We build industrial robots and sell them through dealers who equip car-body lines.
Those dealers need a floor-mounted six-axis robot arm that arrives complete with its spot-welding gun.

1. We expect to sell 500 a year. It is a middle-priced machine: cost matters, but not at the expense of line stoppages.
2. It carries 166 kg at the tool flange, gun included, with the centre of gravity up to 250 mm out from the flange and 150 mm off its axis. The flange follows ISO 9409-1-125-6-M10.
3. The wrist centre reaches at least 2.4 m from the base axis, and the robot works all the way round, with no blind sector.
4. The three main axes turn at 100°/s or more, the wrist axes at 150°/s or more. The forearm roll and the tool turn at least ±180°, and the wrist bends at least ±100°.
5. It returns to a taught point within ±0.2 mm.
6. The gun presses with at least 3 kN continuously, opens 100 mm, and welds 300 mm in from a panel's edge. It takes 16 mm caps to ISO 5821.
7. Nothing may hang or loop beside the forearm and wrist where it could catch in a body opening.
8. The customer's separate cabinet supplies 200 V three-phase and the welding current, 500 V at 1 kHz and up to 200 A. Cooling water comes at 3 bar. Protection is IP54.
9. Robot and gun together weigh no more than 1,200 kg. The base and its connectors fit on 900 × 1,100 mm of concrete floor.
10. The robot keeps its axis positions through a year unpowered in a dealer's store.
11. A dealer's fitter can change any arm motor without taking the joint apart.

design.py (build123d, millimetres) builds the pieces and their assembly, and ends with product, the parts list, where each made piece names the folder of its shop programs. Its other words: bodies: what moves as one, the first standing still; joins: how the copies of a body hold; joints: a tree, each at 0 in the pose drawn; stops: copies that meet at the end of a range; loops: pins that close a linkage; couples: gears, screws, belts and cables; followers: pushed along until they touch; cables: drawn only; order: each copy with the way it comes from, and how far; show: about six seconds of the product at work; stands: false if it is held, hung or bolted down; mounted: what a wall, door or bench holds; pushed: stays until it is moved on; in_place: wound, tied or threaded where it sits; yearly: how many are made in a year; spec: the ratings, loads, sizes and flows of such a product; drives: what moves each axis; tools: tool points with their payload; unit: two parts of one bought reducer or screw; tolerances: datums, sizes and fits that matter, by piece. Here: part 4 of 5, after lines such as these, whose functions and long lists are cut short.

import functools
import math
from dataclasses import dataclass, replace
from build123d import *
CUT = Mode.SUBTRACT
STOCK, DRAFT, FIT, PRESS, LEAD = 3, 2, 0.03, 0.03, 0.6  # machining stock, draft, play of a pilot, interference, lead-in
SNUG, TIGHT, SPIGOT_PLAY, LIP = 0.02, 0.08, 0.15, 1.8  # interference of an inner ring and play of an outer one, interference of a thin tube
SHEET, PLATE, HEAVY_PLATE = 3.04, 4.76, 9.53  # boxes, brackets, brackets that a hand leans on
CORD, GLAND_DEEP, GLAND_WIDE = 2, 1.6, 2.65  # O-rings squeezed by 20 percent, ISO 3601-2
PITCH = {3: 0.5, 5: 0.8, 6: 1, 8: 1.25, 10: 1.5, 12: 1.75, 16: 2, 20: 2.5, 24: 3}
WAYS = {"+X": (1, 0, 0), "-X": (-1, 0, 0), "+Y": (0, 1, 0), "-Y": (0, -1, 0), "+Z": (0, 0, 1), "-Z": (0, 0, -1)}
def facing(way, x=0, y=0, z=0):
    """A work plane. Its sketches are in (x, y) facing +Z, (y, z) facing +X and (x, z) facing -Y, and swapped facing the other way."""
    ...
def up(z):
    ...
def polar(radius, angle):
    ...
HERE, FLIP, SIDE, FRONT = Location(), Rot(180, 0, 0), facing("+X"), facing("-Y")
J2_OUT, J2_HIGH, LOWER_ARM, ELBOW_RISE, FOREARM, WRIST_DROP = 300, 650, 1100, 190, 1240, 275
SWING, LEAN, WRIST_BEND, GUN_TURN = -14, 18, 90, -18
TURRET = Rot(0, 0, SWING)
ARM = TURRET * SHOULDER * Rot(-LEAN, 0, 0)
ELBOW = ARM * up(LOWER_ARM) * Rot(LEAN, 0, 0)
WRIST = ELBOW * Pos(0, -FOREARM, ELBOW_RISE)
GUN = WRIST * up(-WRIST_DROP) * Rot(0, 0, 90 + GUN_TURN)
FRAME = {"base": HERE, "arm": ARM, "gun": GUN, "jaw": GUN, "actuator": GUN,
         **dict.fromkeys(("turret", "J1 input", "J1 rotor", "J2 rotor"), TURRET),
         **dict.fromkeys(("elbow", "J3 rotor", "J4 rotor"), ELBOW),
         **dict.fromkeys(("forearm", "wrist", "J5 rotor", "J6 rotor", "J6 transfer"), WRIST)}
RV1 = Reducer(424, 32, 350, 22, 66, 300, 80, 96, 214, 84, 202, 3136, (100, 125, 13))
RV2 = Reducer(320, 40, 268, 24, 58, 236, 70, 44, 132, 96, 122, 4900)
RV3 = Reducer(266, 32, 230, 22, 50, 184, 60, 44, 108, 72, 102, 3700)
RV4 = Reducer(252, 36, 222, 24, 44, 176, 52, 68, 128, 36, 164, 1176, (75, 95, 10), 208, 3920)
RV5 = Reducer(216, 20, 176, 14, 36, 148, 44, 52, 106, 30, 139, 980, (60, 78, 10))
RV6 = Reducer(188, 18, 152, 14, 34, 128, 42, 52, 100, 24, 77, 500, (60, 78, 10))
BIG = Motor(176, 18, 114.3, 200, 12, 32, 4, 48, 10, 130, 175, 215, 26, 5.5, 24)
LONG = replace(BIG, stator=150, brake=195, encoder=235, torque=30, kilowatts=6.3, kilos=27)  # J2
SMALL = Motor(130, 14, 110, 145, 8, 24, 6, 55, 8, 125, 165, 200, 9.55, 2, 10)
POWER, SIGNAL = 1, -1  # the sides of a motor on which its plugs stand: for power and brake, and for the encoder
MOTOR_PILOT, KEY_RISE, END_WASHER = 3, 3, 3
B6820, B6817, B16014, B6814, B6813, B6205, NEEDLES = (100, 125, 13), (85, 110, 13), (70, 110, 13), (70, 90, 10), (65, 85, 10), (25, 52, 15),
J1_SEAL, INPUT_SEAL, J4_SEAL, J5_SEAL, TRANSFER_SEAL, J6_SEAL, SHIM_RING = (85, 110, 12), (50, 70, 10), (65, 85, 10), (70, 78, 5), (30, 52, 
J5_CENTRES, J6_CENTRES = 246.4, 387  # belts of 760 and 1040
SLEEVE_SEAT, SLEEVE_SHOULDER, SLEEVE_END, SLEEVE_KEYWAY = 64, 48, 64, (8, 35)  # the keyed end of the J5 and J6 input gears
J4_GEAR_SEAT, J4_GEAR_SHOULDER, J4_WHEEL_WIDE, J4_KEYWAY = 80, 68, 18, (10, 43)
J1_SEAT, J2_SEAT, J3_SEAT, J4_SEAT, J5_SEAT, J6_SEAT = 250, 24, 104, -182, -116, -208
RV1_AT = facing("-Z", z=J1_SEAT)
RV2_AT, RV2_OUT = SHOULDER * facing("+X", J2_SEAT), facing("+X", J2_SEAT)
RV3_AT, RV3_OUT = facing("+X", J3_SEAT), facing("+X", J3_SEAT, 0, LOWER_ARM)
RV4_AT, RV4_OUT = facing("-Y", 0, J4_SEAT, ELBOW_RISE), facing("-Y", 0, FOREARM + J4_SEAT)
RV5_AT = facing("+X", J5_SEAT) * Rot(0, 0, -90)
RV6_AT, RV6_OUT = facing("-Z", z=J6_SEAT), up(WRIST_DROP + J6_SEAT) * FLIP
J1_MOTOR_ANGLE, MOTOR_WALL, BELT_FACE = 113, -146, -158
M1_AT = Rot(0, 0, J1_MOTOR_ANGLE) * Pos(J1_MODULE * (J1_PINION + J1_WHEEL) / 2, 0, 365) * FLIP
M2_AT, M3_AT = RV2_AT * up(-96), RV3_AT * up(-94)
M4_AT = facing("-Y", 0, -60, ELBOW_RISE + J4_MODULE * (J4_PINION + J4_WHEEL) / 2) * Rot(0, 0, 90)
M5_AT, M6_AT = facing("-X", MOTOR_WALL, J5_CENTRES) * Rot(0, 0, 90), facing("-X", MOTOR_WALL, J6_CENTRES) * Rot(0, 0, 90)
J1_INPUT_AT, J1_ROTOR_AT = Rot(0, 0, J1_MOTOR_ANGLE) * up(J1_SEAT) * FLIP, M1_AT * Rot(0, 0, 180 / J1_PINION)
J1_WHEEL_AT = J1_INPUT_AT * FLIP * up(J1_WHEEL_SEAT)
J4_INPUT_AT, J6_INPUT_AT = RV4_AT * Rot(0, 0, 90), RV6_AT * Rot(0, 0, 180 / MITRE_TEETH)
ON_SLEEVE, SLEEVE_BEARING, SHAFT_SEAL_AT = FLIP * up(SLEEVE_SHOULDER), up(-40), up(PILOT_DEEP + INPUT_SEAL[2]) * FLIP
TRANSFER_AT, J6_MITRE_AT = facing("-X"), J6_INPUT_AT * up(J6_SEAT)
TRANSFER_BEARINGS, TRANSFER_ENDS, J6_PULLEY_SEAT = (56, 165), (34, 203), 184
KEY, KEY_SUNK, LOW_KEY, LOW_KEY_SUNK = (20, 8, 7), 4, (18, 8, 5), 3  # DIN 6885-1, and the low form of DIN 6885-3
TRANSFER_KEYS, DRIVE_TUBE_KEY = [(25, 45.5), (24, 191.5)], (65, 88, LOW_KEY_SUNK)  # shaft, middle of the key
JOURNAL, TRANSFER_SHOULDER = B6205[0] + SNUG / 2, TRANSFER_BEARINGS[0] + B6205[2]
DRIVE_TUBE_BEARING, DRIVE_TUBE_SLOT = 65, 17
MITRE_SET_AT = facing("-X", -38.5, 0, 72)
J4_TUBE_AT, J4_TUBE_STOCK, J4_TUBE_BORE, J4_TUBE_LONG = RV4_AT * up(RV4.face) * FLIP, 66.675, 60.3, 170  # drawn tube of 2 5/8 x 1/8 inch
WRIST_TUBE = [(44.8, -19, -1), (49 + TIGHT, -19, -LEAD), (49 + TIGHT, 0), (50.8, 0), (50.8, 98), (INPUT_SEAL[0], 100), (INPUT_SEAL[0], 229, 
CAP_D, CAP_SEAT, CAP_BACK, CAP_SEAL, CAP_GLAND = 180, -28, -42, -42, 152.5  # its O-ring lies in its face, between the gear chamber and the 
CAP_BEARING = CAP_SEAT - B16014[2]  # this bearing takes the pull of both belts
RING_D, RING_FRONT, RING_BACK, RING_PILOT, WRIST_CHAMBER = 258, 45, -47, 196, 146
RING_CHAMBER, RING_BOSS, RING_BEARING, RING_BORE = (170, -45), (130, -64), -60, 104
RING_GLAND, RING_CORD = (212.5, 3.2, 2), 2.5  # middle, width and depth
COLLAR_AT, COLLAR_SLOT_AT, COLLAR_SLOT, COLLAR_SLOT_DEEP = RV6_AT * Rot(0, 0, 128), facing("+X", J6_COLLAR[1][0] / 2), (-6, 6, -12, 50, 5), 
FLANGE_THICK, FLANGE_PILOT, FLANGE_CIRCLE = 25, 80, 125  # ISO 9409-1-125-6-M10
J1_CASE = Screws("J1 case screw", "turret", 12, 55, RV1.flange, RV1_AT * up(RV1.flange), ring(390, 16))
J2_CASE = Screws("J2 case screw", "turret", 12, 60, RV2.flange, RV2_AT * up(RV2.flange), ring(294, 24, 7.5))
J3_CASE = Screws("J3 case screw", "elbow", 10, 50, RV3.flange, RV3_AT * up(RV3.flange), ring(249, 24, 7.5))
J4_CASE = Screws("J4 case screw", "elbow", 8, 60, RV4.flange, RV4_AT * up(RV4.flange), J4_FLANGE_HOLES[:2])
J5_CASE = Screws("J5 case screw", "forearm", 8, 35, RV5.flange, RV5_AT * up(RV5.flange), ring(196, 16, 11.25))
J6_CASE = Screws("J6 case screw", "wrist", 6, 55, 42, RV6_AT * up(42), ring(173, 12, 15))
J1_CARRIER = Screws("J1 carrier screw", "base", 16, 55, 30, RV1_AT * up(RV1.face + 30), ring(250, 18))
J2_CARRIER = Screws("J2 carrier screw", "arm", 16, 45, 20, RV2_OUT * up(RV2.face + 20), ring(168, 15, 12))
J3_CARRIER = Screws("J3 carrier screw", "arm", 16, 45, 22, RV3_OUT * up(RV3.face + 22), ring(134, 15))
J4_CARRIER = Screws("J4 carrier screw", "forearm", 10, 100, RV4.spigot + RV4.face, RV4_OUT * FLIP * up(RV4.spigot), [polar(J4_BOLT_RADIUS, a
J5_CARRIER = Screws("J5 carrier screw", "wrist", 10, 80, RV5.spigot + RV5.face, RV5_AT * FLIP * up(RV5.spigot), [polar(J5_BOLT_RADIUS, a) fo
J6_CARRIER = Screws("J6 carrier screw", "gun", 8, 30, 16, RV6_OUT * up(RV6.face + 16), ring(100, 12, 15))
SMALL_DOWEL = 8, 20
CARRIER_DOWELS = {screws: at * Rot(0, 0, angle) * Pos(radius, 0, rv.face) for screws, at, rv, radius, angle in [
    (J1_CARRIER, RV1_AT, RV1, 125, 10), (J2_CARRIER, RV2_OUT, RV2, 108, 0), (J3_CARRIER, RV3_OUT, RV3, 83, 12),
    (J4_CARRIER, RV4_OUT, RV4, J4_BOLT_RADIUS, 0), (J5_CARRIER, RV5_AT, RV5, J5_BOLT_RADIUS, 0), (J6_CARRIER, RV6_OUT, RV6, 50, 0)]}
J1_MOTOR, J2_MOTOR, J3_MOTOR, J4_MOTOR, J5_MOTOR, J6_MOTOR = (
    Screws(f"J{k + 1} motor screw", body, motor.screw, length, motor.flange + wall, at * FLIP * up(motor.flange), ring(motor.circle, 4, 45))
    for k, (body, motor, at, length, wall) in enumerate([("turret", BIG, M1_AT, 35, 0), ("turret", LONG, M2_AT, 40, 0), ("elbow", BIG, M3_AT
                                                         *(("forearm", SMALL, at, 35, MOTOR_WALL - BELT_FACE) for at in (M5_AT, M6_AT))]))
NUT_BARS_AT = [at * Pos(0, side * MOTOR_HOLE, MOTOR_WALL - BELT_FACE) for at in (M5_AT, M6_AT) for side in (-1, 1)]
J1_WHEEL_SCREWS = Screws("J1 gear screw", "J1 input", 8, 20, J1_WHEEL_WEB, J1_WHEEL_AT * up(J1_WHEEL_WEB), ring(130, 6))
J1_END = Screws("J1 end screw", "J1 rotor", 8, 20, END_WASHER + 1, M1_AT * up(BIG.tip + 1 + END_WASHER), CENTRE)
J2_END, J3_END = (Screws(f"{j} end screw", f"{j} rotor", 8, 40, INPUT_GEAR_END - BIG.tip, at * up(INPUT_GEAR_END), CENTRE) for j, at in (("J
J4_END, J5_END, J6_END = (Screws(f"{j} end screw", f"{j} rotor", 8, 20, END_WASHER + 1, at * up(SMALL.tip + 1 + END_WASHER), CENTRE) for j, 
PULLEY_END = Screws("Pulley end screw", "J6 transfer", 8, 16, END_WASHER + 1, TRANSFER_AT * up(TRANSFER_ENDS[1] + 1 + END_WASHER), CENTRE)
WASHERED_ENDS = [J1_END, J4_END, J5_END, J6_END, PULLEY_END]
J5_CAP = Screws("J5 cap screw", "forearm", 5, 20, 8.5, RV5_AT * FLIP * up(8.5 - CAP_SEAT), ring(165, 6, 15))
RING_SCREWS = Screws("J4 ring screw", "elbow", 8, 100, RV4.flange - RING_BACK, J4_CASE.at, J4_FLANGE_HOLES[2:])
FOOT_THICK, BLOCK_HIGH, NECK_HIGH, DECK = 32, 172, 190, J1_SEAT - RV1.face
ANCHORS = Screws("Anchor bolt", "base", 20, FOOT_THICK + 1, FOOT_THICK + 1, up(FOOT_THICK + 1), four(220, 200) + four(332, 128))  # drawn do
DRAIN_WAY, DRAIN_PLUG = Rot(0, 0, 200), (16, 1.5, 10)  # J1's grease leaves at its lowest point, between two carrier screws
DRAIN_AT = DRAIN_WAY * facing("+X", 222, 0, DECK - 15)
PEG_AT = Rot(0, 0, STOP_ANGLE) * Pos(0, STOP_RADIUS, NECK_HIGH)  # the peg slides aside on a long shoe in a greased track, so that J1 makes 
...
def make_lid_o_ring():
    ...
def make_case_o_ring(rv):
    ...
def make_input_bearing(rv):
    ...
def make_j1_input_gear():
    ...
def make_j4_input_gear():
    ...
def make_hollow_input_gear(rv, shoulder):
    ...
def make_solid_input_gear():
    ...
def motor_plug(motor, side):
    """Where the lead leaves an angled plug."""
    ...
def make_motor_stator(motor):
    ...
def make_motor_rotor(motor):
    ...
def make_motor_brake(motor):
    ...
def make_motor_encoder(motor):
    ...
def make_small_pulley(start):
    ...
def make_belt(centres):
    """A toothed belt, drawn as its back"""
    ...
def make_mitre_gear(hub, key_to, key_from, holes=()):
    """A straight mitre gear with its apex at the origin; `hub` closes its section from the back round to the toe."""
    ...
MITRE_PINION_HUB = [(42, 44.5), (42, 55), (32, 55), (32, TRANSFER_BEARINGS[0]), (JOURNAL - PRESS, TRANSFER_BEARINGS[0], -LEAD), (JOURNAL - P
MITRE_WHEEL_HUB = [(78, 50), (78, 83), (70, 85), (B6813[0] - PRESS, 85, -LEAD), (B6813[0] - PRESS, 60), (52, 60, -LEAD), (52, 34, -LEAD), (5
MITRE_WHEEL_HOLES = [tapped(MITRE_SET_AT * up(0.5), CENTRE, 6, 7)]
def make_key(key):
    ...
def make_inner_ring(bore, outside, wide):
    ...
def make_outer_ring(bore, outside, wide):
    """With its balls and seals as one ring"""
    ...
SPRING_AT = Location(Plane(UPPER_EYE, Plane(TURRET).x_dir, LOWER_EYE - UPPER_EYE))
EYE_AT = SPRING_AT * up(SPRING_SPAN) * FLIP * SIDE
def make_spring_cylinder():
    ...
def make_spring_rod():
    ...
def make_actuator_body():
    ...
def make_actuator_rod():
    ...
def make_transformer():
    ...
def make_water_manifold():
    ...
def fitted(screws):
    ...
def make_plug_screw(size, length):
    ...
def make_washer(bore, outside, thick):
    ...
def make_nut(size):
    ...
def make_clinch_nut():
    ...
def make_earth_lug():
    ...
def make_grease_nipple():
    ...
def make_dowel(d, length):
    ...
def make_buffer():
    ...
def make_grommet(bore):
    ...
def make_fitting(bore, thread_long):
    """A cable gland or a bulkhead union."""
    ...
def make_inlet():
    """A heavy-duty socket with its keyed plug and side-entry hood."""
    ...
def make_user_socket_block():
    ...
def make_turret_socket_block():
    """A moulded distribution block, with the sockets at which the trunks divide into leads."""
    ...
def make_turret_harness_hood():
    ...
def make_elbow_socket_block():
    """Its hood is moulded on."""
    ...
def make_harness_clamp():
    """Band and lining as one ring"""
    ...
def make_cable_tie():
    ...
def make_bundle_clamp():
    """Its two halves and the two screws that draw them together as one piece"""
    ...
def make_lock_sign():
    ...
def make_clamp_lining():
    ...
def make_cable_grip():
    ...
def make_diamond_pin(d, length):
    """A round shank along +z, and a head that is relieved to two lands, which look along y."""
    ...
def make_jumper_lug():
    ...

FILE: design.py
@functools.cache
def make_water_elbow():
    groove, floor = PORT_GLAND[0], PORT_GLAND[1] - ELBOW_NECK
    with BuildPart() as part:
        turned([(0, -ELBOW_NECK - 6), (10, -ELBOW_NECK - 6, -0.6), (10, floor), (groove, floor), (groove, -ELBOW_NECK), (ELBOW_NECK_D, -ELBOW_NECK), (ELBOW_NECK_D, 1),
                (32, 1, -1), (32, OUTLET_RISE + 10, 5), (0, OUTLET_RISE + 10)])
        slab(disc(16, 0, OUTLET_RISE), 0, 22, SIDE)
        slab(disc(6.5), -ELBOW_NECK - 6, OUTLET_RISE + 4, mode=CUT)
        slab(disc(6, 0, OUTLET_RISE), 0, 22, SIDE, CUT)
    return part.part


def make_electrode_cap():
    """ISO 5821, 16 x 20."""
    return round_piece([(CAP_SEAT_D, CAP_START, -0.5), (16, CAP_START), (16, JAW_HALF, 5), (0, JAW_HALF), (0, JAW_HALF - 8.5), (CAP_SEAT_D - TAPER * 10.5, CAP_START + 10.5)])


def make_pivot_bush():
    return round_piece([(GUN_PIN + FIT, 2), (42, 2), (42, 0), (BUSH_D + PRESS, 0), (BUSH_D + PRESS, -18, -LEAD), (GUN_PIN + FIT, -18)])


INLETS_AT = [facing("+Y", x, BOX_BACK, z) * Rot(0, 0, 90) for x, z in INLETS]
BUFFERS_AT, JAWS_AT = [*PEG_BUFFERS_AT, *(TURRET * at for at in J2_BUFFERS_AT), *(ELBOW * at for at in J3_BUFFERS_AT)], [GUN * FIXED_AT, GUN * MOVING_AT]
EYE_FACES = [*(EYE_AT * side * up(EYE_WIDE / 2) for side in (HERE, FLIP)), *(SPRING_AT * facing(way) * up(SPRING_HALF) for way in ("+X", "-X"))]
NIPPLES_AT = [at * up(-NIPPLE_SUNK - 1.5) for at in (TURRET * LOWER_PIN_AT * up(PIN_HEAD[1]), ARM * KEEPER_AT)]
UNDER_PILOT = up(MOTOR_PILOT + GLAND_DEEP / 2)

INPUT_SEALS_AT = [TURRET * M2_AT * SHAFT_SEAL_AT, ELBOW * M3_AT * SHAFT_SEAL_AT]

if __name__ == "__main__":
    assembly = Compound(children=[
        HERE * make_base(),  # Base-1
        *fitted(ANCHORS),  # Anchor bolt
        *[at * up(-3) * make_washer(21, 37, 3) for at in ANCHORS.places],  # Anchor washer
        up(DECK) * make_j1_cable_tube(),  # J1 cable tube-1
        DRAIN_AT * up(-3) * make_plug_screw(*DRAIN_PLUG[::2]),  # Drain plug-1
        PEG_AT * make_stop_peg(),  # Stop peg-1
        PEG_AT * make_peg_guide(),  # Peg guide-1
        HOOD_AT * make_connector_hood(),  # Connector hood-1
        BACK_AT * make_connector_plate(),  # Connector plate-1
        LID_AT * make_battery_lid(),  # Battery lid-1
        INLETS_AT[0] * make_inlet(),  # Inlet-1
        INLETS_AT[1] * make_inlet(),  # Welding inlet-1
        *[at * make_fitting(12, UNION_LONG) for at in UNIONS_AT],  # Water union
        *[at * up(-SHEET) * FLIP * make_nut(GLAND_THREAD[0]) for at in UNIONS_AT],  # Union nut
        GROMMET_AT * make_grommet(0),  # Blind grommet-1
        TUB_AT * make_board_box(),  # Board box-1
        TUB_AT * up(RING_GLAND[2] / 2) * make_lid_o_ring(),  # Lid O-ring-1
        *[at * make_fitting(13, GLAND_THREAD[2]) for at in GLANDS_AT],  # Cable gland
        BASE_BOARD_AT * make_encoder_board(),  # Encoder board-1
        *fitted(GUIDE_SCREWS),  # Peg guide screw
        *fitted(HOOD_SCREWS),  # Hood screw
        *fitted(BACK_RIGHT),  # Right plate screw
        *fitted(BACK_LEFT),  # Left plate screw
        *fitted(LID_SCREWS),  # Lid screw
        *fitted(INLET_SCREWS),  # Inlet screw
        *fitted(BASE_BOARD),  # Base board screw
        *[at * make_clinch_nut() for at in CLINCHES_AT],  # Clinch nut
        *[at * make_earth_lug() for at in EARTHS_AT],  # Earth lug
        *[at * up(EARTH_LUG[0]) * make_washer(*TOOTHED_WASHER) for at in EARTHS_AT],  # Toothed washer
        *fitted(EARTH_SCREW),  # Base earth screw
        *fitted(PLATE_EARTH),  # Plate earth screw
        EARTHS_AT[1] * up(-SHEET) * FLIP * make_nut(8),  # Earth nut-1
        TURRET * make_turret(),  # Turret-1
        TURRET * RV1_AT * make_reducer_case(RV1, J1_CASE),  # J1 reducer case-1
        TURRET * RV1_AT * make_reducer_carrier(RV1, J1_CARRIER, TURRET * RV1_AT),  # J1 reducer carrier-1
        *cranks(RV1, TURRET * RV1_AT),  # J1 reducer crank
        *main_bearings(RV1, TURRET * RV1_AT),  # J1 main bearing
        TURRET * RV1_AT * up(RV1.nose - 7) * make_output_seal(RV1),  # J1 output seal-1
        TURRET * RV1_AT * up(-RV1.spigot / 2) * make_case_o_ring(RV1),  # J1 O-ring-1
        TURRET * RV1_AT * up(RV1.face - GLAND_DEEP / 2) * make_o_ring(RV1.face_ring),  # J1 face O-ring-1
        TURRET * RV1_AT * make_input_bearing(RV1),  # J1 input bearing-1
        *fitted(J1_CASE),  # J1 case screw
        *fitted(J1_CARRIER),  # J1 carrier screw
        TURRET * J1_INPUT_AT * make_j1_input_gear(),  # J1 input gear-1
        TURRET * J1_WHEEL_AT * make_j1_centre_gear(),  # J1 centre gear-1
        *fitted(J1_WHEEL_SCREWS),  # J1 gear screw
        TURRET * RV1_AT * up(-106) * make_inner_ring(*B6820),  # Bearing 6820 inner ring-1
        TURRET * RV1_AT * up(-106) * make_outer_ring(*B6820),  # Bearing 6820 outer ring-1
        up(TURRET_DECK - J1_SEAL[2]) * make_lip_seal(*J1_SEAL),  # Tube seal-1
        TURRET * M1_AT * make_motor_stator(BIG),  # J1 motor stator-1
        TURRET * J1_ROTOR_AT * make_motor_rotor(BIG),  # J1 motor rotor-1
        TURRET * M1_AT * make_motor_brake(BIG),  # J1 motor brake-1
        TURRET * M1_AT * make_motor_encoder(BIG),  # J1 motor encoder-1
        *fitted(J1_MOTOR),  # J1 motor screw
        *fitted(J1_END),  # J1 end screw
        TURRET * J1_ROTOR_AT * make_j1_pinion(),  # J1 pinion-1
        TURRET * STOP_AT * make_stop_block(),  # Stop block-1
        *[at * make_buffer() for at in BUFFERS_AT],  # Buffer
        TURRET * GUARD_AT * make_cable_guard(),  # Cable guard-1
        TURRET * SHELF_AT * make_harness_shelf(),  # Harness shelf-1
        TURRET * BOW_AT * make_harness_bow(),  # Harness bow-1
        TURRET * TURRET_BLOCK_AT * make_turret_socket_block(),  # Turret socket block-1
        TURRET * TURRET_HOOD_AT * make_turret_harness_hood(),  # Turret harness hood-1
        *fitted(HOOD_FOOT_SCREWS),  # Harness hood screw
        *fitted(STOP_SCREWS),  # Stop screw
        *fitted(GUARD_SCREWS),  # Guard screw
        *fitted(SHELF_SCREWS),  # Shelf screw
        *fitted(BOW_SCREWS),  # Bow screw
        *fitted(TURRET_BLOCK_SCREWS),  # Turret block screw
        TURRET * RV2_AT * make_reducer_case(RV2, J2_CASE),  # J2 reducer case-1
        TURRET * RV2_AT * make_reducer_carrier(RV2, J2_CARRIER, Rot(LEAN, 0, 0) * RV2_OUT),  # J2 reducer carrier-1
        *cranks(RV2, TURRET * RV2_AT),  # J2 reducer crank
        *main_bearings(RV2, TURRET * RV2_AT),  # J2 main bearing
        TURRET * RV2_AT * up(RV2.nose - 7) * make_output_seal(RV2),  # J2 output seal-1
        TURRET * RV2_AT * up(-RV2.spigot / 2) * make_case_o_ring(RV2),  # J2 O-ring-1
        TURRET * RV2_AT * up(RV2.face - GLAND_DEEP / 2) * make_o_ring(RV2.face_ring),  # J2 face O-ring-1
        *fitted(J2_CASE),  # J2 case screw
        *fitted(J2_CARRIER),  # J2 carrier screw
        TURRET * M2_AT * make_motor_stator(LONG),  # J2 motor stator-1
        TURRET * M2_AT * make_motor_rotor(LONG),  # J2 motor rotor-1
        TURRET * M2_AT * make_motor_brake(LONG),  # J2 motor brake-1
        TURRET * M2_AT * make_motor_encoder(LONG),  # J2 motor encoder-1
        *fitted(J2_MOTOR),  # J2 motor screw
        *fitted(J2_END),  # J2 end screw
        TURRET * M2_AT * make_solid_input_gear(),  # J2 input gear-1
        ARM * make_lower_arm(),  # Lower arm-1
        ARM * SHOULDER_COVER_AT * make_shoulder_cover(),  # Shoulder cover-1
        ARM * HEAD_AT * make_elbow_cover(),  # Elbow cover-1
        ARM * UPPER_PAD_AT * make_upper_harness_plate(),  # Upper harness plate-1
        ARM * LOWER_PAD_AT * make_lower_harness_plate(),  # Lower harness plate-1
        *[ARM * at * make_harness_clamp() for at in CLAMPS_AT],  # Harness clamp
        *[ARM * CLAMPS_AT[0] * Pos(0, v, CLAMP_RISE) * FRONT * make_cable_tie() for v in TIES],  # Cable tie
        *fitted(SHOULDER_SCREWS),  # Shoulder cover screw
        *fitted(ELBOW_SCREWS),  # Elbow cover screw
        *fitted(UPPER_CLAMPS),  # Upper clamp screw
        *fitted(LOWER_CLAMPS),  # Lower clamp screw
        SPRING_AT * make_spring_cylinder(),  # Balancer cylinder-1
        SPRING_AT * make_spring_rod(),  # Balancer rod-1
        EYE_AT * make_rod_eye(),  # Rod eye-1
        EYE_AT * up(NEEDLE_DEEP - EYE_WIDE / 2) * make_needle_spacer(),  # Needle spacer-1
        *[at * up(-NEEDLE_DEEP) * make_washer(PIN + 0.02, *NEEDLES[1:]) for at in EYE_FACES],  # Needle bearing
        *[at * up(-NEEDLE_SEAL[2]) * make_lip_seal(*NEEDLE_SEAL) for at in EYE_FACES],  # Needle seal
        *[at * make_washer(*THRUST_RING) for at in EYE_FACES],  # Thrust washer
        *[at * make_grease_nipple() for at in NIPPLES_AT],  # Grease nipple
        TURRET * BRACKET_AT * make_balancer_bracket(),  # Balancer bracket-1
        TURRET * BRACKET_AT * Pos(*BRACKET_DOWELS[0], -DOWEL[1] / 2) * make_dowel(*DOWEL),  # Bracket dowel-1
        TURRET * BRACKET_AT * Pos(*BRACKET_DOWELS[1]) * FLIP * make_diamond_pin(*DOWEL),  # Bracket diamond pin-1
        TURRET * LOWER_PIN_AT * make_lower_pin(),  # Lower pin-1
        ARM * KEEPER_AT * make_upper_pin(),  # Upper pin-1
        ARM * KEEPER_AT * make_pin_keeper(),  # Pin keeper-1
        *fitted(BRACKET_SCREWS),  # Bracket screw
        *fitted(PIN_SCREWS),  # Pin screw
        *fitted(KEEPER_SCREWS),  # Keeper screw
        ELBOW * make_elbow_housing(),  # Elbow housing-1
        ELBOW * RV3_AT * make_reducer_case(RV3, J3_CASE),  # J3 reducer case-1
        ELBOW * RV3_AT * make_reducer_carrier(RV3, J3_CARRIER, RV3_OUT * Rot(0, 0, LEAN)),  # J3 reducer carrier-1
        *cranks(RV3, ELBOW * RV3_AT),  # J3 reducer crank
        *main_bearings(RV3, ELBOW * RV3_AT),  # J3 main bearing
        ELBOW * RV3_AT * up(RV3.nose - 7) * make_output_seal(RV3),  # J3 output seal-1
        ELBOW * RV3_AT * up(-RV3.spigot / 2) * make_case_o_ring(RV3),  # J3 O-ring-1
        ELBOW * RV3_AT * up(RV3.face - GLAND_DEEP / 2) * make_o_ring(RV3.face_ring),  # J3 face O-ring-1
        *fitted(J3_CASE),  # J3 case screw
        *fitted(J3_CARRIER),  # J3 carrier screw
        ELBOW * M3_AT * make_motor_stator(BIG),  # J3 motor stator-1
        ELBOW * M3_AT * make_motor_rotor(BIG),  # J3 motor rotor-1
        ELBOW * M3_AT * make_motor_brake(BIG),  # J3 motor brake-1
        ELBOW * M3_AT * make_motor_encoder(BIG),  # J3 motor encoder-1
        *fitted(J3_MOTOR),  # J3 motor screw
        *fitted(J3_END),  # J3 end screw
        ELBOW * M3_AT * make_solid_input_gear(),  # J3 input gear-1
        ELBOW * JUNCTION_AT * make_junction_box(),  # Junction box-1
        ELBOW * JUNCTION_GROMMET_AT * make_grommet(19),  # Grommet-1
        ELBOW * FRONT_GUIDE_AT * make_front_guide(),  # Front guide-1
        ELBOW * REAR_GUIDE_AT * make_rear_guide(),  # Rear guide-1
        ELBOW * ELBOW_BLOCK_AT * make_elbow_socket_block(),  # Elbow socket block-1
        *fitted(JUNCTION_RIGHT),  # Right box screw
        *fitted(JUNCTION_LEFT),  # Left box screw
        ELBOW * USER_BLOCK_AT * make_user_socket_block(),  # User socket block-1
        *fitted(USER_BLOCK_SCREWS),  # User block screw
        *fitted(FRONT_GUIDE_SCREWS),  # Front guide screw
        *fitted(REAR_GUIDE_SCREWS),  # Rear guide screw
        *fitted(ELBOW_BLOCK_SCREWS),  # Elbow block screw
        ELBOW * RV4_AT * make_j4_ring(),  # J4 ring-1
        ELBOW * RV4_AT * up(RING_BACK + RING_GLAND[2] / 2) * make_o_ring(RING_GLAND[0], RING_CORD),  # Elbow O-ring-1
        ELBOW * RV4_AT * make_reducer_case(RV4, J4_CASE, RING_SCREWS),  # J4 reducer case-1
        ELBOW * RV4_AT * make_reducer_carrier(RV4, J4_CARRIER, RV4_OUT),  # J4 reducer carrier-1
        *cranks(RV4, ELBOW * RV4_AT),  # J4 reducer crank
        *main_bearings(RV4, ELBOW * RV4_AT),  # J4 main bearing
        ELBOW * RV4_AT * up(RV4.nose - 7) * make_output_seal(RV4),  # J4 output seal-1
        ELBOW * RV4_AT * up(-RV4.spigot / 2) * make_case_o_ring(RV4),  # J4 O-ring-1
        ELBOW * RV4_AT * up(RV4.face - GLAND_DEEP / 2) * make_o_ring(RV4.face_ring),  # J4 face O-ring-1
        ELBOW * RV4_AT * make_input_bearing(RV4),  # J4 input bearing-1
        *fitted(J4_CASE),  # J4 case screw
        *fitted(J4_CARRIER),  # J4 carrier screw
        ELBOW * J4_INPUT_AT * make_j4_input_gear(),  # J4 input gear-1
        ELBOW * RV4_AT * up(RING_BEARING) * make_inner_ring(*B6817),  # Bearing 6817 inner ring-1
        ELBOW * RV4_AT * up(RING_BEARING) * make_outer_ring(*B6817),  # Bearing 6817 outer ring-1
        ELBOW * J4_INPUT_AT * FLIP * up(J4_GEAR_SHOULDER) * make_j4_gear(),  # J4 gear-1
        ELBOW * M4_AT * make_motor_stator(SMALL),  # J4 motor stator-1
        ELBOW * M4_AT * make_motor_rotor(SMALL),  # J4 motor rotor-1
        ELBOW * M4_AT * make_motor_brake(SMALL),  # J4 motor brake-1
        ELBOW * M4_AT * make_motor_encoder(SMALL),  # J4 motor encoder-1
        *fitted(J4_MOTOR),  # J4 motor screw
        *fitted(J4_END),  # J4 end screw
        ELBOW * M4_AT * make_j4_pinion(),  # J4 pinion-1
        ELBOW * J4_TUBE_AT * make_j4_cable_tube(),  # J4 cable tube-1
        ELBOW * J4_TUBE_AT * up(J4_TUBE_LONG) * make_j4_liner(),  # J4 liner-1
        ELBOW * J4_SEAL_AT * make_lip_seal(*J4_SEAL),  # J4 tube seal-1
        *fitted(RING_SCREWS),  # J4 ring screw
        WRIST * make_forearm(),  # Forearm-1
        WRIST * BUNDLE_CLAMP_AT * make_bundle_clamp(),  # Bundle clamp-1
        WRIST * BUNDLE_CLAMP_AT * FRONT * make_clamp_lining(),  # Bundle clamp lining-1
        *fitted(BUNDLE_SCREW),  # Bundle clamp screw
        WRIST * RV5_AT * make_reducer_case(RV5, J5_CASE),  # J5 reducer case-1
        WRIST * RV5_AT * make_reducer_carrier(RV5, J5_CARRIER, RV5_AT),  # J5 reducer carrier-1
        *cranks(RV5, WRIST * RV5_AT),  # J5 reducer crank
        *main_bearings(RV5, WRIST * RV5_AT),  # J5 main bearing
        WRIST * RV5_AT * up(RV5.nose - 7) * make_output_seal(RV5),  # J5 output seal-1
        WRIST * RV5_AT * up(-RV5.spigot / 2) * make_case_o_ring(RV5),  # J5 O-ring-1
        WRIST * RV5_AT * up(RV5.face - GLAND_DEEP / 2) * make_o_ring(RV5.face_ring),  # J5 face O-ring-1
        WRIST * RV5_AT * make_input_bearing(RV5),  # J5 input bearing-1
        *fitted(J5_CASE),  # J5 case screw
        *fitted(J5_CARRIER),  # J5 carrier screw
        WRIST * RV5_AT * make_hollow_input_gear(RV5, CAP_SEAT),  # J5 input gear-1
        WRIST * RV5_AT * up(CAP_BEARING) * make_inner_ring(*B16014),  # Bearing 16014 inner ring-1
        WRIST * RV5_AT * up(CAP_BEARING) * make_outer_ring(*B16014),  # Bearing 16014 outer ring-1
        WRIST * RV5_AT * make_bearing_cap(),  # Bearing cap-1
        WRIST * RV5_AT * up(CAP_SEAT - RING_GLAND[2] / 2) * make_o_ring(CAP_GLAND, RING_CORD),  # Cap O-ring-1
        WRIST * RV5_AT * up(CAP_SEAL) * FLIP * make_lip_seal(*J5_SEAL),  # J5 input seal-1
        WRIST * RV5_AT * ON_SLEEVE * make_j5_pulley(),  # J5 pulley-1
        WRIST * M5_AT * make_motor_stator(SMALL),  # J5 motor stator-1
        WRIST * M5_AT * make_motor_rotor(SMALL),  # J5 motor rotor-1
        WRIST * M5_AT * make_motor_brake(SMALL),  # J5 motor brake-1
        WRIST * M5_AT * make_motor_encoder(SMALL),  # J5 motor encoder-1
        *fitted(J5_MOTOR),  # J5 motor screw
        *fitted(J5_END),  # J5 end screw
        WRIST * M5_AT * make_small_pulley(SLEEVE_SHOULDER - J5_SEAT + MOTOR_WALL),  # J5 motor pulley-1
        WRIST * TRANSFER_AT * Rot(0, 0, 90) * up(SLEEVE_SHOULDER - J5_SEAT) * make_belt(J5_CENTRES),  # J5 belt-1
        WRIST * M6_AT * make_motor_stator(SMALL),  # J6 motor stator-1
        WRIST * M6_AT * make_motor_rotor(SMALL),  # J6 motor rotor-1
        WRIST * M6_AT * make_motor_brake(SMALL),  # J6 motor brake-1
        WRIST * M6_AT * make_motor_encoder(SMALL),  # J6 motor encoder-1
        *fitted(J6_MOTOR),  # J6 motor screw
        *fitted(J6_END),  # J6 end screw
        WRIST * M6_AT * make_small_pulley(J6_PULLEY_SEAT + MOTOR_WALL),  # J6 motor pulley-1
        WRIST * TRANSFER_AT * Rot(0, 0, 90) * up(J6_PULLEY_SEAT) * make_belt(J6_CENTRES),  # J6 belt-1
        *[WRIST * at * make_nut_bar() for at in NUT_BARS_AT],  # Nut bar
        WRIST * TRANSFER_AT * up(J6_PULLEY_SEAT) * make_j6_pulley(),  # J6 pulley-1
        WRIST * TRANSFER_AT * make_transfer_shaft(),  # Transfer shaft-1
        WRIST * TRANSFER_AT * up(TRANSFER_SHOULDER) * make_washer(*SHIM_RING),  # Shim ring-1
        WRIST * TRANSFER_AT * up(TRANSFER_BEARINGS[1] - TRANSFER_SEAL[2] - 2) * make_lip_seal(TRANSFER_SEAL[0], TRANSFER_SEAL[1] + TIGHT, TRANSFER_SEAL[2]),  # Transfer seal-1
        WRIST * TRANSFER_AT * up(TRANSFER_BEARINGS[0]) * make_inner_ring(*B6205),  # Bearing 6205 inner ring-1
        WRIST * TRANSFER_AT * up(TRANSFER_BEARINGS[0]) * make_outer_ring(*B6205),  # Bearing 6205 outer ring-1
        WRIST * TRANSFER_AT * up(TRANSFER_BEARINGS[1]) * make_inner_ring(*B6205),  # Bearing 6205 inner ring-2
        WRIST * TRANSFER_AT * up(TRANSFER_BEARINGS[1]) * make_outer_ring(*B6205),  # Bearing 6205 outer ring-2
        *[WRIST * TRANSFER_AT * key_at(*key) * make_key(KEY) for key in TRANSFER_KEYS],  # Key
        WRIST * J6_INPUT_AT * ON_SLEEVE * key_at(*DRIVE_TUBE_KEY) * make_key(LOW_KEY),  # Low key-1
        WRIST * TRANSFER_AT * make_mitre_gear(MITRE_PINION_HUB, 15.8, 0),  # Mitre pinion-1
        WRIST * J6_MITRE_AT * make_mitre_gear(MITRE_WHEEL_HUB, 34.8, 60, MITRE_WHEEL_HOLES),  # Mitre wheel-1
        WRIST * J6_MITRE_AT * MITRE_SET_AT * make_plug_screw(6, 6),  # Mitre set screw-1
        WRIST * BELT_COVER_AT * make_belt_cover(),  # Belt cover-1
        WRIST * MOTOR_COVER_AT * make_motor_cover(),  # Motor cover-1

        WRIST * CARRIER_AT * make_cover_carrier(),  # Cover carrier-1
        WRIST * CABLE_COVER_AT * make_cable_cover(),  # Cable cover-1
        *fitted(J5_CAP),  # J5 cap screw
        *fitted(PULLEY_END),  # Pulley end screw
        *fitted(BELT_SCREWS),  # Belt cover screw
        *fitted(MOTOR_COVER_SCREWS),  # Motor cover screw
        *fitted(CARRIER_SCREWS),  # Cover carrier screw
        *fitted(CABLE_COVER_SCREWS),  # Cable cover screw
        WRIST * make_wrist_body(),  # Wrist body-1
        WRIST * SIDE * make_wrist_cable_duct(),  # Wrist cable duct-1
        WRIST * SIDE * up(DUCT_GLAND + GLAND_WIDE / 2) * make_o_ring(DUCT_PILOT[0] - GLAND_DEEP),  # Duct O-ring-1
        WRIST * up(DUCT_FLAT) * make_lip_seal(*J6_SEAL),  # J6 tube seal-1
        WRIST * WRIST_HOOD_AT * make_wrist_hood(),  # Wrist hood-1
        *fitted(WRIST_HOOD_SCREWS),  # Wrist hood screw
        WRIST * WRIST_HOOD_TOP * Pos(0, DUCT_RISE) * make_j5_liner(),  # J5 liner-1
        WRIST * RV6_AT * make_reducer_case(RV6, J6_CASE),  # J6 reducer case-1
        WRIST * RV6_AT * make_reducer_carrier(RV6, J6_CARRIER, GUN.inverse() * WRIST * RV6_AT),  # J6 reducer carrier-1
        *cranks(RV6, WRIST * RV6_AT),  # J6 reducer crank
        *main_bearings(RV6, WRIST * RV6_AT),  # J6 main bearing
        WRIST * RV6_AT * up(RV6.nose - 7) * make_output_seal(RV6),  # J6 output seal-1
        WRIST * RV6_AT * up(-RV6.spigot / 2) * make_case_o_ring(RV6),  # J6 O-ring-1
        WRIST * RV6_AT * up(RV6.face - GLAND_DEEP / 2) * make_o_ring(RV6.face_ring),  # J6 face O-ring-1
        WRIST * RV6_AT * make_input_bearing(RV6),  # J6 input bearing-1
        *fitted(J6_CASE),  # J6 case screw
        *fitted(J6_CARRIER),  # J6 carrier screw
        WRIST * J6_INPUT_AT * make_hollow_input_gear(RV6, SLEEVE_BEARING.position.Z + B6814[2]),  # J6 input gear-1
        WRIST * RV6_AT * SLEEVE_BEARING * make_inner_ring(*B6814),  # Bearing 6814 inner ring-1
        WRIST * RV6_AT * SLEEVE_BEARING * make_outer_ring(*B6814),  # Bearing 6814 outer ring-1
        WRIST * J6_INPUT_AT * ON_SLEEVE * make_drive_tube(),  # Drive tube-1
        WRIST * J6_INPUT_AT * ON_SLEEVE * up(DRIVE_TUBE_BEARING) * make_inner_ring(*B6813),  # Bearing 6813 inner ring-1
        WRIST * J6_INPUT_AT * ON_SLEEVE * up(DRIVE_TUBE_BEARING) * make_outer_ring(*B6813),  # Bearing 6813 outer ring-1
        WRIST * COLLAR_AT * make_j6_collar(),  # J6 collar-1
        GUN * make_tool_flange(),  # Tool flange-1
        GUN * up(FLANGE_THICK) * make_wrist_cable_tube(),  # Wrist cable tube-1
        GUN * up(FLANGE_THICK + WRIST_TUBE[-1][1]) * make_j6_liner(),  # J6 liner-1
        GUN * make_cable_grip(),  # Cable grip-1
        *[screw.places[0] * up(-END_WASHER) * make_washer(8.4, 36, END_WASHER) for screw in WASHERED_ENDS],  # End washer
        *[FRAME[screws.body] * at * make_diamond_pin(*SMALL_DOWEL) for screws, at in CARRIER_DOWELS.items()],  # Carrier dowel
        *[at * make_lip_seal(*INPUT_SEAL) for at in INPUT_SEALS_AT],  # Shaft seal
        *[at * UNDER_PILOT * make_o_ring(BIG.pilot - CORD) for at in (TURRET * M1_AT, TURRET * M2_AT, ELBOW * M3_AT)],  # Large motor O-ring
        ELBOW * M4_AT * UNDER_PILOT * make_o_ring(SMALL.pilot - CORD),  # Small motor O-ring-1
        *[at * make_lock_sign() for at in SIGNS_AT],  # Lock sign
        *[FRAME[body] * at * up(-2) * make_plug_screw(10, 8) for body, at, _ in GREASE],  # Grease plug
        GUN * DOWEL_AT * up(-10) * make_dowel(10, 20),  # Flange dowel-1
        GUN * make_gun_adapter(),  # Gun adapter-1
        *[GUN * at * make_window_liner() for at in WINDOWS_AT],  # Window liner
        GUN * make_head_plate(),  # Head plate-1
        GUN * Pos(*HEAD_DOWELS[0], -ADAPTER_HIGH - SMALL_DOWEL[1] / 2) * make_dowel(*SMALL_DOWEL),  # Gun dowel-1
        GUN * Pos(*HEAD_DOWELS[1], -ADAPTER_HIGH) * Rot(0, 0, HEAD_DOWEL_ANGLE) * make_diamond_pin(*SMALL_DOWEL),  # Carrier dowel-7
        GUN * FRONT_PLATE_AT * make_side_plate(),  # Side plate-1
        GUN * REAR_PLATE_AT * make_rear_side_plate(),  # Rear side plate-1
        *[GUN * MOUNT_AT * Pos(*p, -PULL_DOWEL[1]) * make_dowel(PULL_DOWEL[0] + SNUG, PULL_DOWEL[1]) for p in MOUNT_DOWELS],  # Pull dowel
        *[GUN * MOUNT_AT * Pos(*p) * make_washer(*MOUNT_WASHER) for p in PLATE_SCREWS.points],  # Mount washer
        *[GUN * FRONT * up(z) * make_lever_plate() for z in (LEVER_GAP, -LEVER_SIDE)],  # Lever plate
        *[GUN * MOVING_AT * FRONT * up(z) * make_jaw_insulator() for z in (-LEVER_GAP, GUN_ARM_THICK / 2)],  # Jaw insulator
        *[GUN * FIXED_AT * FRONT * up(z) * make_insulator() for z in (GUN_ARM_THICK / 2, -GUN_GAP)],  # Insulator
        *[at * make_gun_arm() for at in JAWS_AT],  # Gun arm
        *[at * FRONT * Pos(*p, -ARM_SLEEVE[2] / 2) * make_washer(*ARM_SLEEVE) for at in JAWS_AT for p in ARM_BOLTS],  # Arm sleeve
        *[at * make_electrode_holder() for at in JAWS_AT],  # Electrode holder
        *[at * make_water_head() for at in JAWS_AT],  # Water head
        *[at * make_water_tube() for at in JAWS_AT],  # Water tube
        *[at * make_tube_foot() for at in JAWS_AT],  # Tube foot
        *[at * SHANK_AT * make_cap_tube() for at in JAWS_AT],  # Cap tube
        *[at * SHANK_AT * make_electrode_shank() for at in JAWS_AT],  # Electrode shank
        *[at * SHANK_AT * make_electrode_cap() for at in JAWS_AT],  # Electrode cap
        *[GUN * at * make_water_elbow() for pair in WATER_ELBOWS_AT for at in pair],  # Water elbow
        *[GUN * at * up(PORT_GLAND[1] / 2 - ELBOW_NECK) * make_o_ring(*PORT_RING) for pair in WATER_ELBOWS_AT for at in pair],  # Port O-ring
        *[at * up(z) * make_washer(17, 36, 3) for bolts in (FIXED_BOLTS, MOVING_BOLTS) for z in (-3, -bolts.grip) for at in bolts.places],  # Arm washer
        *[at * up(-bolts.grip) * FLIP * make_nut(16) for bolts in (FIXED_BOLTS, MOVING_BOLTS) for at in bolts.places],  # Arm nut
        GUN * PIVOT_AT * make_pivot_pin(),  # Pivot pin-1
        GUN * PIVOT_AT * make_pivot_cap(),  # Pivot cap-1
        GUN * PIVOT_AT * make_pinch_guard(),  # Pinch guard-1
        *[GUN * facing(way, GUN_PIVOT[0], 0, GUN_PIVOT[1]) * up(LEVER_SIDE) * make_pivot_bush() for way in ("-Y", "+Y")],  # Pivot bush
        GUN * ACTUATOR_AT * make_actuator_body(),  # Actuator body-1
        GUN * ACTUATOR_AT * make_actuator_rod(),  # Actuator rod-1
        *[GUN * at * make_trunnion() for at in TRUNNIONS_AT],  # Trunnion
        GUN * FRONT * Pos(*ROD_PIN, -50) * make_dowel(SMALL_PIN, 100),  # Rod pin-1
        GUN * make_transformer(),  # Transformer-1
        GUN * make_water_manifold(),  # Water manifold-1
        *fitted(MANIFOLD_SCREWS),  # Manifold screw
        GUN * BUS_AT * make_bus_bar(),  # Bus bar-1
        *[GUN * at * make_jumper_lug() for at in LUGS_AT],  # Jumper lug
        *fitted(ADAPTER_SCREWS),  # Adapter screw
        *fitted(HEAD_SCREWS),  # Head plate screw
        *fitted(PLATE_SCREWS),  # Side plate screw
        *fitted(FIXED_BOLTS),  # Fixed arm bolt
        *fitted(MOVING_BOLTS),  # Moving arm bolt
        *fitted(FIXED_CLAMP),  # Fixed clamp screw
        *fitted(MOVING_CLAMP),  # Moving clamp screw
        *fitted(FRONT_TRANSFORMER),  # Front transformer screw
        *fitted(REAR_TRANSFORMER),  # Rear transformer screw
        *fitted(BUS_UPPER),  # Upper bus screw
        *fitted(BUS_LOWER),  # Lower bus screw
        *fitted(UPPER_LUG),  # Upper lug screw
        *fitted(LOWER_LUG),  # Lower lug screw
        *fitted(FRONT_TRUNNION),  # Front trunnion screw
        *fitted(REAR_TRUNNION),  # Rear trunnion screw
        *fitted(PIVOT_SCREWS),  # Pivot screw
        *fitted(PINCH_SCREWS),  # Pinch guard screw
    ])


# Cable runs: corner points on the bodies, joined by the largest arcs that fit
def spot(frame, *point):
    return (frame * Pos(*point)).position


def heading(frame, way="+Z"):
    return spot(frame, *WAYS[way]) - frame.position


def run(body, *points):
    return [(body, spot(FRAME[body], *point)) for point in points]


def beside(way, radius, angle):
    """The run of one cable of a bundle, at a radius and angle from the bundle's middle."""
    legs = [(b - a).normalized() for (_, a), (_, b) in zip(way, way[1:])]
    level = legs[0].cross(Vector(0, 0, 1)).normalized() if abs(legs[0].Z) < 0.9 else heading(TURRET, "+X")
    u, v = polar(radius, angle)
    shift, out = level * u + level.cross(legs[0]) * v, []
    for (body, point), before, after in zip(way, [legs[0], *legs], [*legs, legs[-1]]):
        mitre = (before + after).normalized()
        out.append((body, point + shift - before * (shift.dot(mitre) / before.dot(mitre))))
        shift -= mitre * (2 * shift.dot(mitre))
    return out


def cable(d, finish, way):
    legs = [b - a for (_, a), (_, b) in zip(way, way[1:])]
    turns = [0, *(math.tan(math.radians(a.get_angle(b)) / 2) + 1e-6 for a, b in zip(legs, legs[1:])), 0]
    radii = [leg.length / max(a + b, 1e-6) for leg, a, b in zip(legs, turns, turns[1:])]
    through = [[way[0][0], way[0][1], legs[0].normalized()]]
    for k in range(1, len(way) - 1):
        (body, corner), a, b, back = way[k], legs[k - 1].normalized(), legs[k].normalized(), min(radii[k - 1:k + 1]) * turns[k]
        crown = [(corner + (b - a).normalized() * (back * math.tan(math.atan(turns[k]) / 2)), (a + b).normalized())] if turns[k] > 0.3 else []
        for point, way_on in [(corner - a * back, a), *crown, (corner + b * back, b)]:
            if (point - through[-1][1]).length > d and (point - way[-1][1]).length > d:
                through.append([body, point, way_on])
    return {"d": d, "finish": finish, "through": [*through, [*way[-1], legs[-1].normalized()]]}


def to_plug(body, at, motor, side, lead=45):
    tip = motor_plug(motor, side)
    return run(body, *(spot(at, tip.X + out, tip.Y, tip.Z) for out in (lead, 0)))


def to_board(gland_at, plug):
    return run("base", *(spot(gland_at, 0, 0, z) for z in (-GLAND_THREAD[2], -18)), *(spot(BASE_BOARD_AT, *plug, high) for high in (32, BOARD_THICK + 7)))


def loose_pair(gland_at, pins):
    """From the gland, in which its cable's jacket ends, in one bend down to the plug."""
    start, end = spot(gland_at, 0, 0, -GLAND_THREAD[2]), spot(BASE_BOARD_AT, *pins, BOARD_THICK + 7)
    return run("base", start, (end.X, end.Y, start.Z), end)


def from_inlet(which, across, z, lead=60):
    return run("base", *((INLETS[which][0] + across, BOX_BACK - 20 - out, z) for out in (0, lead)))


def to_port(name, lead):
    x, side, z = PORTS[name]
    return run("gun", *((x, side * (PORT_TIP + out), z) for out in (lead, 0)))


def laid(way, bundle, d, angle):
    """The run of a cable at the rim of a tight bundle, or in its middle if it has no angle."""
    return way if angle is None else beside(way, (bundle - d) / 2, angle)


def to_wrist_motor(d, angle, at, side, *past):
    in_bundle = laid(THROUGH_J4[:-1] + run("forearm", (0, 620, 0)), FOREARM_BUNDLE, d, angle)
    return cable(d, RUBBER, in_bundle + run("forearm", *((x, y, -side * z) for x, y, z in past)) + to_plug("forearm", at, SMALL, side))


def to_gun(d, finish, in_forearm, in_wrist, way_out, onward=()):
    """From the elbow through both hollow axes, at its angle in each bundle, and out of a window of the adapter."""
    return cable(d, finish, [*laid(THROUGH_J4, FOREARM_BUNDLE, d, in_forearm), *laid(THROUGH_WRIST + way_out, WRIST_BUNDLE, d, in_wrist), *onward])


def to_fitting(body, which, lead=46):
    return run(body, *(spot(WATER_ELBOWS_AT[body == "jaw"][which], out, 0, OUTLET_RISE) for out in (lead, 22)))


def to_earth(which, lead=50):
    return run("base", *(spot(EARTHS_AT[which], 0, -EARTH_LUG[1] - out, 4) for out in (lead, 0)))


def to_nipple(which, lead=36):
    x, z = WATER_NIPPLES[which]
    return run("gun", (x, NIPPLE_TIP + lead, z), (x, NIPPLE_TIP, z))


def jumper_rope(across):
    fixed, moving = ([spot(at, along, side * across, LUG_THICK / 2) for along in (LUG_MOUTH, JUMPER_CROWN - at.position.Z)] for at, side in zip(LUGS_AT, (1, -1)))
    return cable(JUMPER_ROPE, "copper", run("gun", *fixed) + run("jaw", *moving[::-1]))


RUBBER, FOIL, HOSE, EARTH = "black rubber", "#d3d4de plastic", "white plastic", "#9acd32 plastic"
SOCKETS_Y = ELBOW_BLOCK_AT.position.Y + ELBOW_BLOCK[0]
BLOCK_TOP = SHELF_TOP + TURRET_BLOCK[5]
THROUGH_J1 = run("base", (0, 200, 42), (0, 0, 42), (0, 0, 148)) + run("turret", (0, 0, 420), (27, 0, 690), (63, 190, 700), (68, 272, 520), (68, 272, BLOCK_TOP))
J2_LOOP = run("turret", *(spot(TURRET_HOOD_AT * TURRET_OUTLET, 0, 0, z) for z in (HOOD_LONG, 255)), (410, -70, 438), (472, -368, 635))  # long enough for the arm on its forward buffer
J3_LOOP = run("arm", (355, 112, 1055)) + run("elbow", *(spot(ELBOW_HOOD_AT * ELBOW_OUTLET, 0, 0, z) for z in (312, HOOD_LONG)))
UP_THE_ARM = J2_LOOP + run("arm", *(spot(at, 0, v, CLAMP_RISE) for at, along in zip(CLAMPS_AT, ((-88, -10, TIES[-1] + 5, 285), (-50, -10), (10, 75))) for v in along)) + J3_LOOP
THROUGH_J4 = run("elbow", (0, SOCKETS_Y, ELBOW_RISE), (0, 40, ELBOW_RISE)) + run("forearm", (0, 930, 0), BUNDLE_CLAMP_AT.position, (0, 570, 0))
THROUGH_WRIST = (run("forearm", (58, 476, -5), (128, 385, -10), (140, 200, -9), (140, 66, CABLE_RISE - 10), (140, 0, CABLE_RISE))
                 + run("wrist", (BUNDLE_BEND, 0, CABLE_RISE), (0, 0, CABLE_RISE)) + run("gun", (0, 0, 120), (0, 0, -BUNDLE_DROP)))
OUT_FRONT, OUT_REAR = (run("gun", *((0, side * y, -BUNDLE_DROP) for y in (BUNDLE_BEND, 78, 120))) for side in (-1, 1))
TO_TRANSFORMER = OUT_REAR[:2] + run("gun", (0, 160, -BUNDLE_DROP), (150, 175, -220), (175, 165, -356), (175, 68, -356))
PAST_J6 = (16, 470, 78), (30, 380, 78)
GUN_LEADS = run("gun", (-56, -104, -110), (-56, -88, -245), (20, -86, -304), (104, -84, -300), (130, -72, -225))
ACTUATOR_TIPS = [run("actuator", *(spot(ACTUATOR_AT, PLUG_RISE, 0, z + out) for out in (lead, 26))) for z, lead in zip(ACTUATOR_PLUGS, (105, 48))]

# Supplies, all from the cabinet, whose stop circuit opens two contactors ahead of the seven drives and drops the brakes:
#   200 V three-phase from the drives and 24 V 6 A from the brake outputs: floor conduit, robot inlet, socket blocks, and one lead to each motor's power and brake plug;
#     J1 to J3 (35 A at most, 105 A peak) each have a cable of 6 mm2, J4 to J6 and the gun (11 A, 33 A peak) share a trunk of 2.5 mm2
#   5 V 1.5 A and seven serial pairs from the encoder inputs: robot inlet, encoder board, signal trunk, socket blocks, and one lead to each encoder;
#     the board's two 3.6 V cells, changed under the battery lid, keep the counts through 14000 hours without power
#   500 V 1 kHz 200 A pulses from the welding inverter on two cores of 35 mm2, with an earth of 16 mm2 and the thermostat pair: welding inlet, welding trunk, socket blocks, then single cores to the transformer
#   Water, 14 l/min at 3 bar: two unions on the connector plate, and hoses of 12 x 9 by the socket blocks to the gun's manifold
#   Protective earth: from each inlet to the earth screw in the base, from there to the connector plate, and as a core of each power lead to the case of every motor, the actuator and the transformer
CABLES = [
    cable(50, RUBBER, run("base", spot(INLETS_AT[0], 40, 16, 40), (270, BOX_BACK + 40, 100), (450, 385, 27), (660, 355, 27), spot(CABINET_AT, 0, 0, -130), spot(CABINET_AT, 0, 0, 100))),
    cable(28, RUBBER, from_inlet(1, 0, 96, 80) + beside(THROUGH_J1, 22, 76)),
    cable(22, RUBBER, from_inlet(0, -7, 116) + beside(THROUGH_J1, 24, 178)),
    *(cable(16, RUBBER, from_inlet(0, across, z) + beside(THROUGH_J1, 25, angle)) for across, z, angle in ((11, 102, 227), (9, 85, 267), (-9, 85, 307))),
    *(cable(12, HOSE, run("base", *(spot(at, 0, 0, -UNION_LONG - out) for out in (0, 80))) + beside(THROUGH_J1, 26, angle)) for at, angle in zip(UNIONS_AT, (345, 18))),
    cable(10, RUBBER, from_inlet(0, 12, 134, 36) + run("base", (-42, 470, 96), *(spot(GLANDS_AT[0], 0, 0, z) for z in (63, GLAND_HIGH, -GLAND_THREAD[2])))),
    *(cable(2, RUBBER, loose_pair(GLANDS_AT[0], pins)) for pins in TRUNK_PAIRS),
    *(cable(4, RUBBER, to_board(GLANDS_AT[1], plug)) for plug in ENCODER_PLUGS),
    cable(13, RUBBER, run("base", *(spot(GLANDS_AT[1], 0, 0, z) for z in (-GLAND_THREAD[2], GLAND_HIGH, 76)), (-30, 400, 80), (24, 290, 104)) + beside(THROUGH_J1, 27, 132)),
    *(cable(7, EARTH, from_inlet(k, -10, 140, 115) + to_earth(0)) for k in range(len(INLETS))),
    cable(5, EARTH, to_earth(1)[::-1] + to_earth(0)),
    cable(HARNESS, FOIL, UP_THE_ARM),  # one sleeve round the welding, motor and signal trunks, the J3 cable and both hoses
    cable(16, RUBBER, run("turret", (29, 262, 385), (8, 262, 385), (-40, 290, 420), (-150, 330, 480)) + to_plug("turret", M1_AT, BIG, POWER, 110)),
    cable(7, RUBBER, run("turret", (29, 284, 395), (-40, 300, 400), (-190, 290, 470)) + to_plug("turret", M1_AT, BIG, SIGNAL, 100)),
    cable(16, RUBBER, run("turret", (95, 307, 380), (95, 380, 380), (-200, 340, 400), (-225, 40, 420), (-267, -90, 560)) + to_plug("turret", M2_AT, LONG, POWER, 130)),
    cable(7, RUBBER, run("turret", (120, 307, 380), (120, 398, 380), (-216, 356, 400), (-243, 30, 410), (-267, -120, 480)) + to_plug("turret", M2_AT, LONG, SIGNAL, 80)),
    cable(16, RUBBER, run("elbow", (-40, 198, 162), (-40, 198, 90), (-185, 170, 74)) + to_plug("elbow", M3_AT, BIG, POWER, 50)),
    cable(7, RUBBER, run("elbow", (-15, 198, 162), (-15, 198, 40), (-185, 140, -74)) + to_plug("elbow", M3_AT, BIG, SIGNAL)),
    cable(9, RUBBER, run("elbow", (-45, 205, 294), (-45, 205, 375)) + to_plug("elbow", M4_AT, SMALL, POWER, 50)),
    cable(6, RUBBER, run("elbow", (51, 205, 294), (51, 205, 375)) + to_plug("elbow", M4_AT, SMALL, SIGNAL, 50)),
    cable(17, RUBBER, run("elbow", (20, 198, 162), (20, 198, 105), (-100, 60, 115), (-150, -150, 100), (-125, -185, -62), (USER_BLOCK_AT.position.X + USER_BLOCK[0], -185, -62))),
    to_wrist_motor(9, 293, M5_AT, POWER, *PAST_J6), to_wrist_motor(6, 80, M5_AT, SIGNAL, *PAST_J6),
    to_wrist_motor(9, 259, M6_AT, POWER), to_wrist_motor(6, 100, M6_AT, SIGNAL),
    to_gun(9, RUBBER, 225, 235, OUT_FRONT, beside(GUN_LEADS, 5, 0) + run("gun", (104, -66, -130)) + ACTUATOR_TIPS[0]),
    to_gun(7, RUBBER, 322, 282, OUT_FRONT, beside(GUN_LEADS, 5, 180) + run("gun", (138, -60, -90), (200, -34, -18)) + ACTUATOR_TIPS[1]),
    *(to_gun(*line, TO_TRANSFORMER) for line in ((12.5, RUBBER, 47, 40), (12.5, RUBBER, 133, 110), (9.5, EARTH, None, None), (4, RUBBER, 21, 6))),
    to_gun(12, HOSE, 356, 333, OUT_REAR, run("gun", (110, 122, -170)) + to_port("supply", 62)),
    to_gun(12, HOSE, 184, 177, OUT_REAR, run("gun", (84, 122, -170)) + to_port("return", 62)),
    *(cable(9, HOSE, to_port(name, 48)[::-1] + to_nipple(k)) for k, name in enumerate(("to transformer", "from transformer"))),
    cable(9, HOSE, to_port("to gun", 44)[::-1] + run("gun", (130, -64, -446), (156, -62, -520)) + to_fitting("gun", 0, 112)),
    cable(9, HOSE, to_port("from gun", 70)[::-1] + run("gun", (80, 124, -480)) + to_fitting("gun", 1)),
    cable(9, HOSE, to_port("to jaw", 90)[::-1] + run("gun", (110, 146, -410), (-60, 130, -410)) + run("jaw", (-192, 96, -490)) + to_fitting("jaw", 0)),
    cable(9, HOSE, to_port("from jaw", 40)[::-1] + run("gun", (-88, 102, -320), (-90, -64, -310), (-262, -66, -306), (-296, -66, -396), (-200, -72, -500)) + to_fitting("jaw", 1, 62)),
    *(jumper_rope(JUMPER_PITCH * (k - (JUMPER_ROPES - 1) / 2)) for k in range(JUMPER_ROPES)),
]


def copies(piece, last, first=1):
    return [f"{piece}-{k}" for k in range(first, last + 1)]


def case_side(j):
    return [f"{j} reducer case-1", *copies(f"{j} main bearing", 2), f"{j} output seal-1", f"{j} O-ring-1"]


def carrier_side(j):
    return [f"{j} reducer carrier-1", f"{j} face O-ring-1", *copies(f"{j} reducer crank", 3), *([] if j in ("J2", "J3") else [f"{j} input bearing-1"])]


def motor_case(j):
    return [f"{j} motor {part}-1" for part in ("stator", "brake", "encoder")]


def rings(size, k=1):
    return [f"Bearing {size} inner ring-{k}", f"Bearing {size} outer ring-{k}"]


def put(what, frame=None, way="+Z", travel=60):
    return {"put": [what] if isinstance(what, str) else what, **({} if frame is None else {"from": heading(frame, way), "travel": travel})}


def drive_in(*sets):
    return [put(s.names, s.places[0], travel=s.length + 2) for s in sets]


def swing_in(names, places, lift, axis):
    """Pieces that come in from the side, toward an axis, and then go down into their places."""
    outward = lambda at: (at.position - axis.position - heading(axis) * (at.position - axis.position).dot(heading(axis))).normalized()
    return [{"put": [name], "path": [heading(at) * lift, outward(at) * 500]} for name, at in zip(names, places)]


def group(name, *steps):
    return {"group": name, "steps": list(steps)}


def reducer(j):
    return [*case_side(j), *carrier_side(j), *(["J1 input gear-1"] if j == "J1" else [])]


BRACKET_PINS, HEAD_PINS = ["Bracket dowel-1", "Bracket diamond pin-1"], ["Gun dowel-1", "Carrier dowel-7"]
MOTOR_O_RINGS, EYE_PARTS = [*copies("Large motor O-ring", 3), "Small motor O-ring-1"], ("Needle bearing", "Needle seal", "Thrust washer")

def fit_motor(j, at, wheel, end, screws, travel):
    washer = [put(f"End washer-{WASHERED_ENDS.index(end) + 1}", at)] if end in WASHERED_ENDS else []
    o_ring = [put(name, at, "-Z", travel) for k, name in enumerate(MOTOR_O_RINGS, 1) if j == f"J{k}"]
    return [*o_ring, group(f"{j} motor", put([*motor_case(j), f"{j} motor rotor-1"]), put(wheel, at), *washer, *drive_in(end)), put(f"@{j} motor", at, "-Z", travel), *drive_in(screws)]


def gun_arm(k, clamp):
    at = JAWS_AT[k - 1]
    return [put(f"Gun arm-{k}"), put(copies("Arm sleeve", 4 * k, 4 * k - 3), at, "-Y", 70),
            group(f"holder {k}", put(f"Electrode holder-{k}"), group(f"inner tube {k}", put(f"Tube foot-{k}"), put(f"Water tube-{k}", at)), put(f"@inner tube {k}", at, "-Z", 310),
                  put(f"Cap tube-{k}", at * SHANK_AT), put(f"Water head-{k}", at)),
            put(f"@holder {k}", at, "-Z", 130), *drive_in(clamp), put(f"Electrode shank-{k}", at * SHANK_AT, travel=100),
            put(f"Electrode cap-{k}", at * SHANK_AT), *(put(f"{piece}-{2 * k - 1 + n}", at * fitting) for n, fitting in enumerate(FITTINGS_AT) for piece in ("Port O-ring", "Water elbow"))]


def electrode(k):
    return [f"{piece}-{k}" for piece in ("Electrode holder", "Water head", "Water tube", "Tube foot", "Cap tube", "Electrode shank", "Electrode cap")]


def screw_in_buffers(*which):
    return [put(f"Buffer-{k}", BUFFERS_AT[k - 1], travel=14) for k in which]


def clinch(first, last):
    return [put(f"Clinch nut-{k}", CLINCHES_AT[k - 1], travel=10) for k in range(first, last + 1)]


def bolt_through(bolts, k):
    return [put(copies("Arm washer", 8 * k - 4, 8 * k - 7), GUN, "-Y"), *drive_in(bolts), put(copies("Arm washer", 8 * k, 8 * k - 3), GUN, "+Y"), put(copies("Arm nut", 4 * k, 4 * k - 3), GUN, "+Y")]


def hinge(name, on, moves, at, span=None):
    return {"name": name, "type": "hinge", "on": on, "moves": moves, "at": at.position, "axis": heading(at), **({"range": span} if span else {})}


def made(material, finish, *names):
    return {name: {"folder": name.lower().replace(" ", "_"), "material": material, "finish": finish} for name in names}


def bought(what, grams, finish="steel", material="steel", threads=None):
    return {"bought": what, "grams": grams, "finish": finish, "material": material, **({"threads": threads} if threads else {})}


def steel_grams(piece):
    return round(piece.volume * 0.0078)


def female(holes):
    return [{"male": False, "d": h.tap, "pitch": PITCH[h.tap], "from": spot(h.at, *p), "to": spot(h.at, *p, -h.tap_depth)} for h in holes if h.tap for p in h.points]
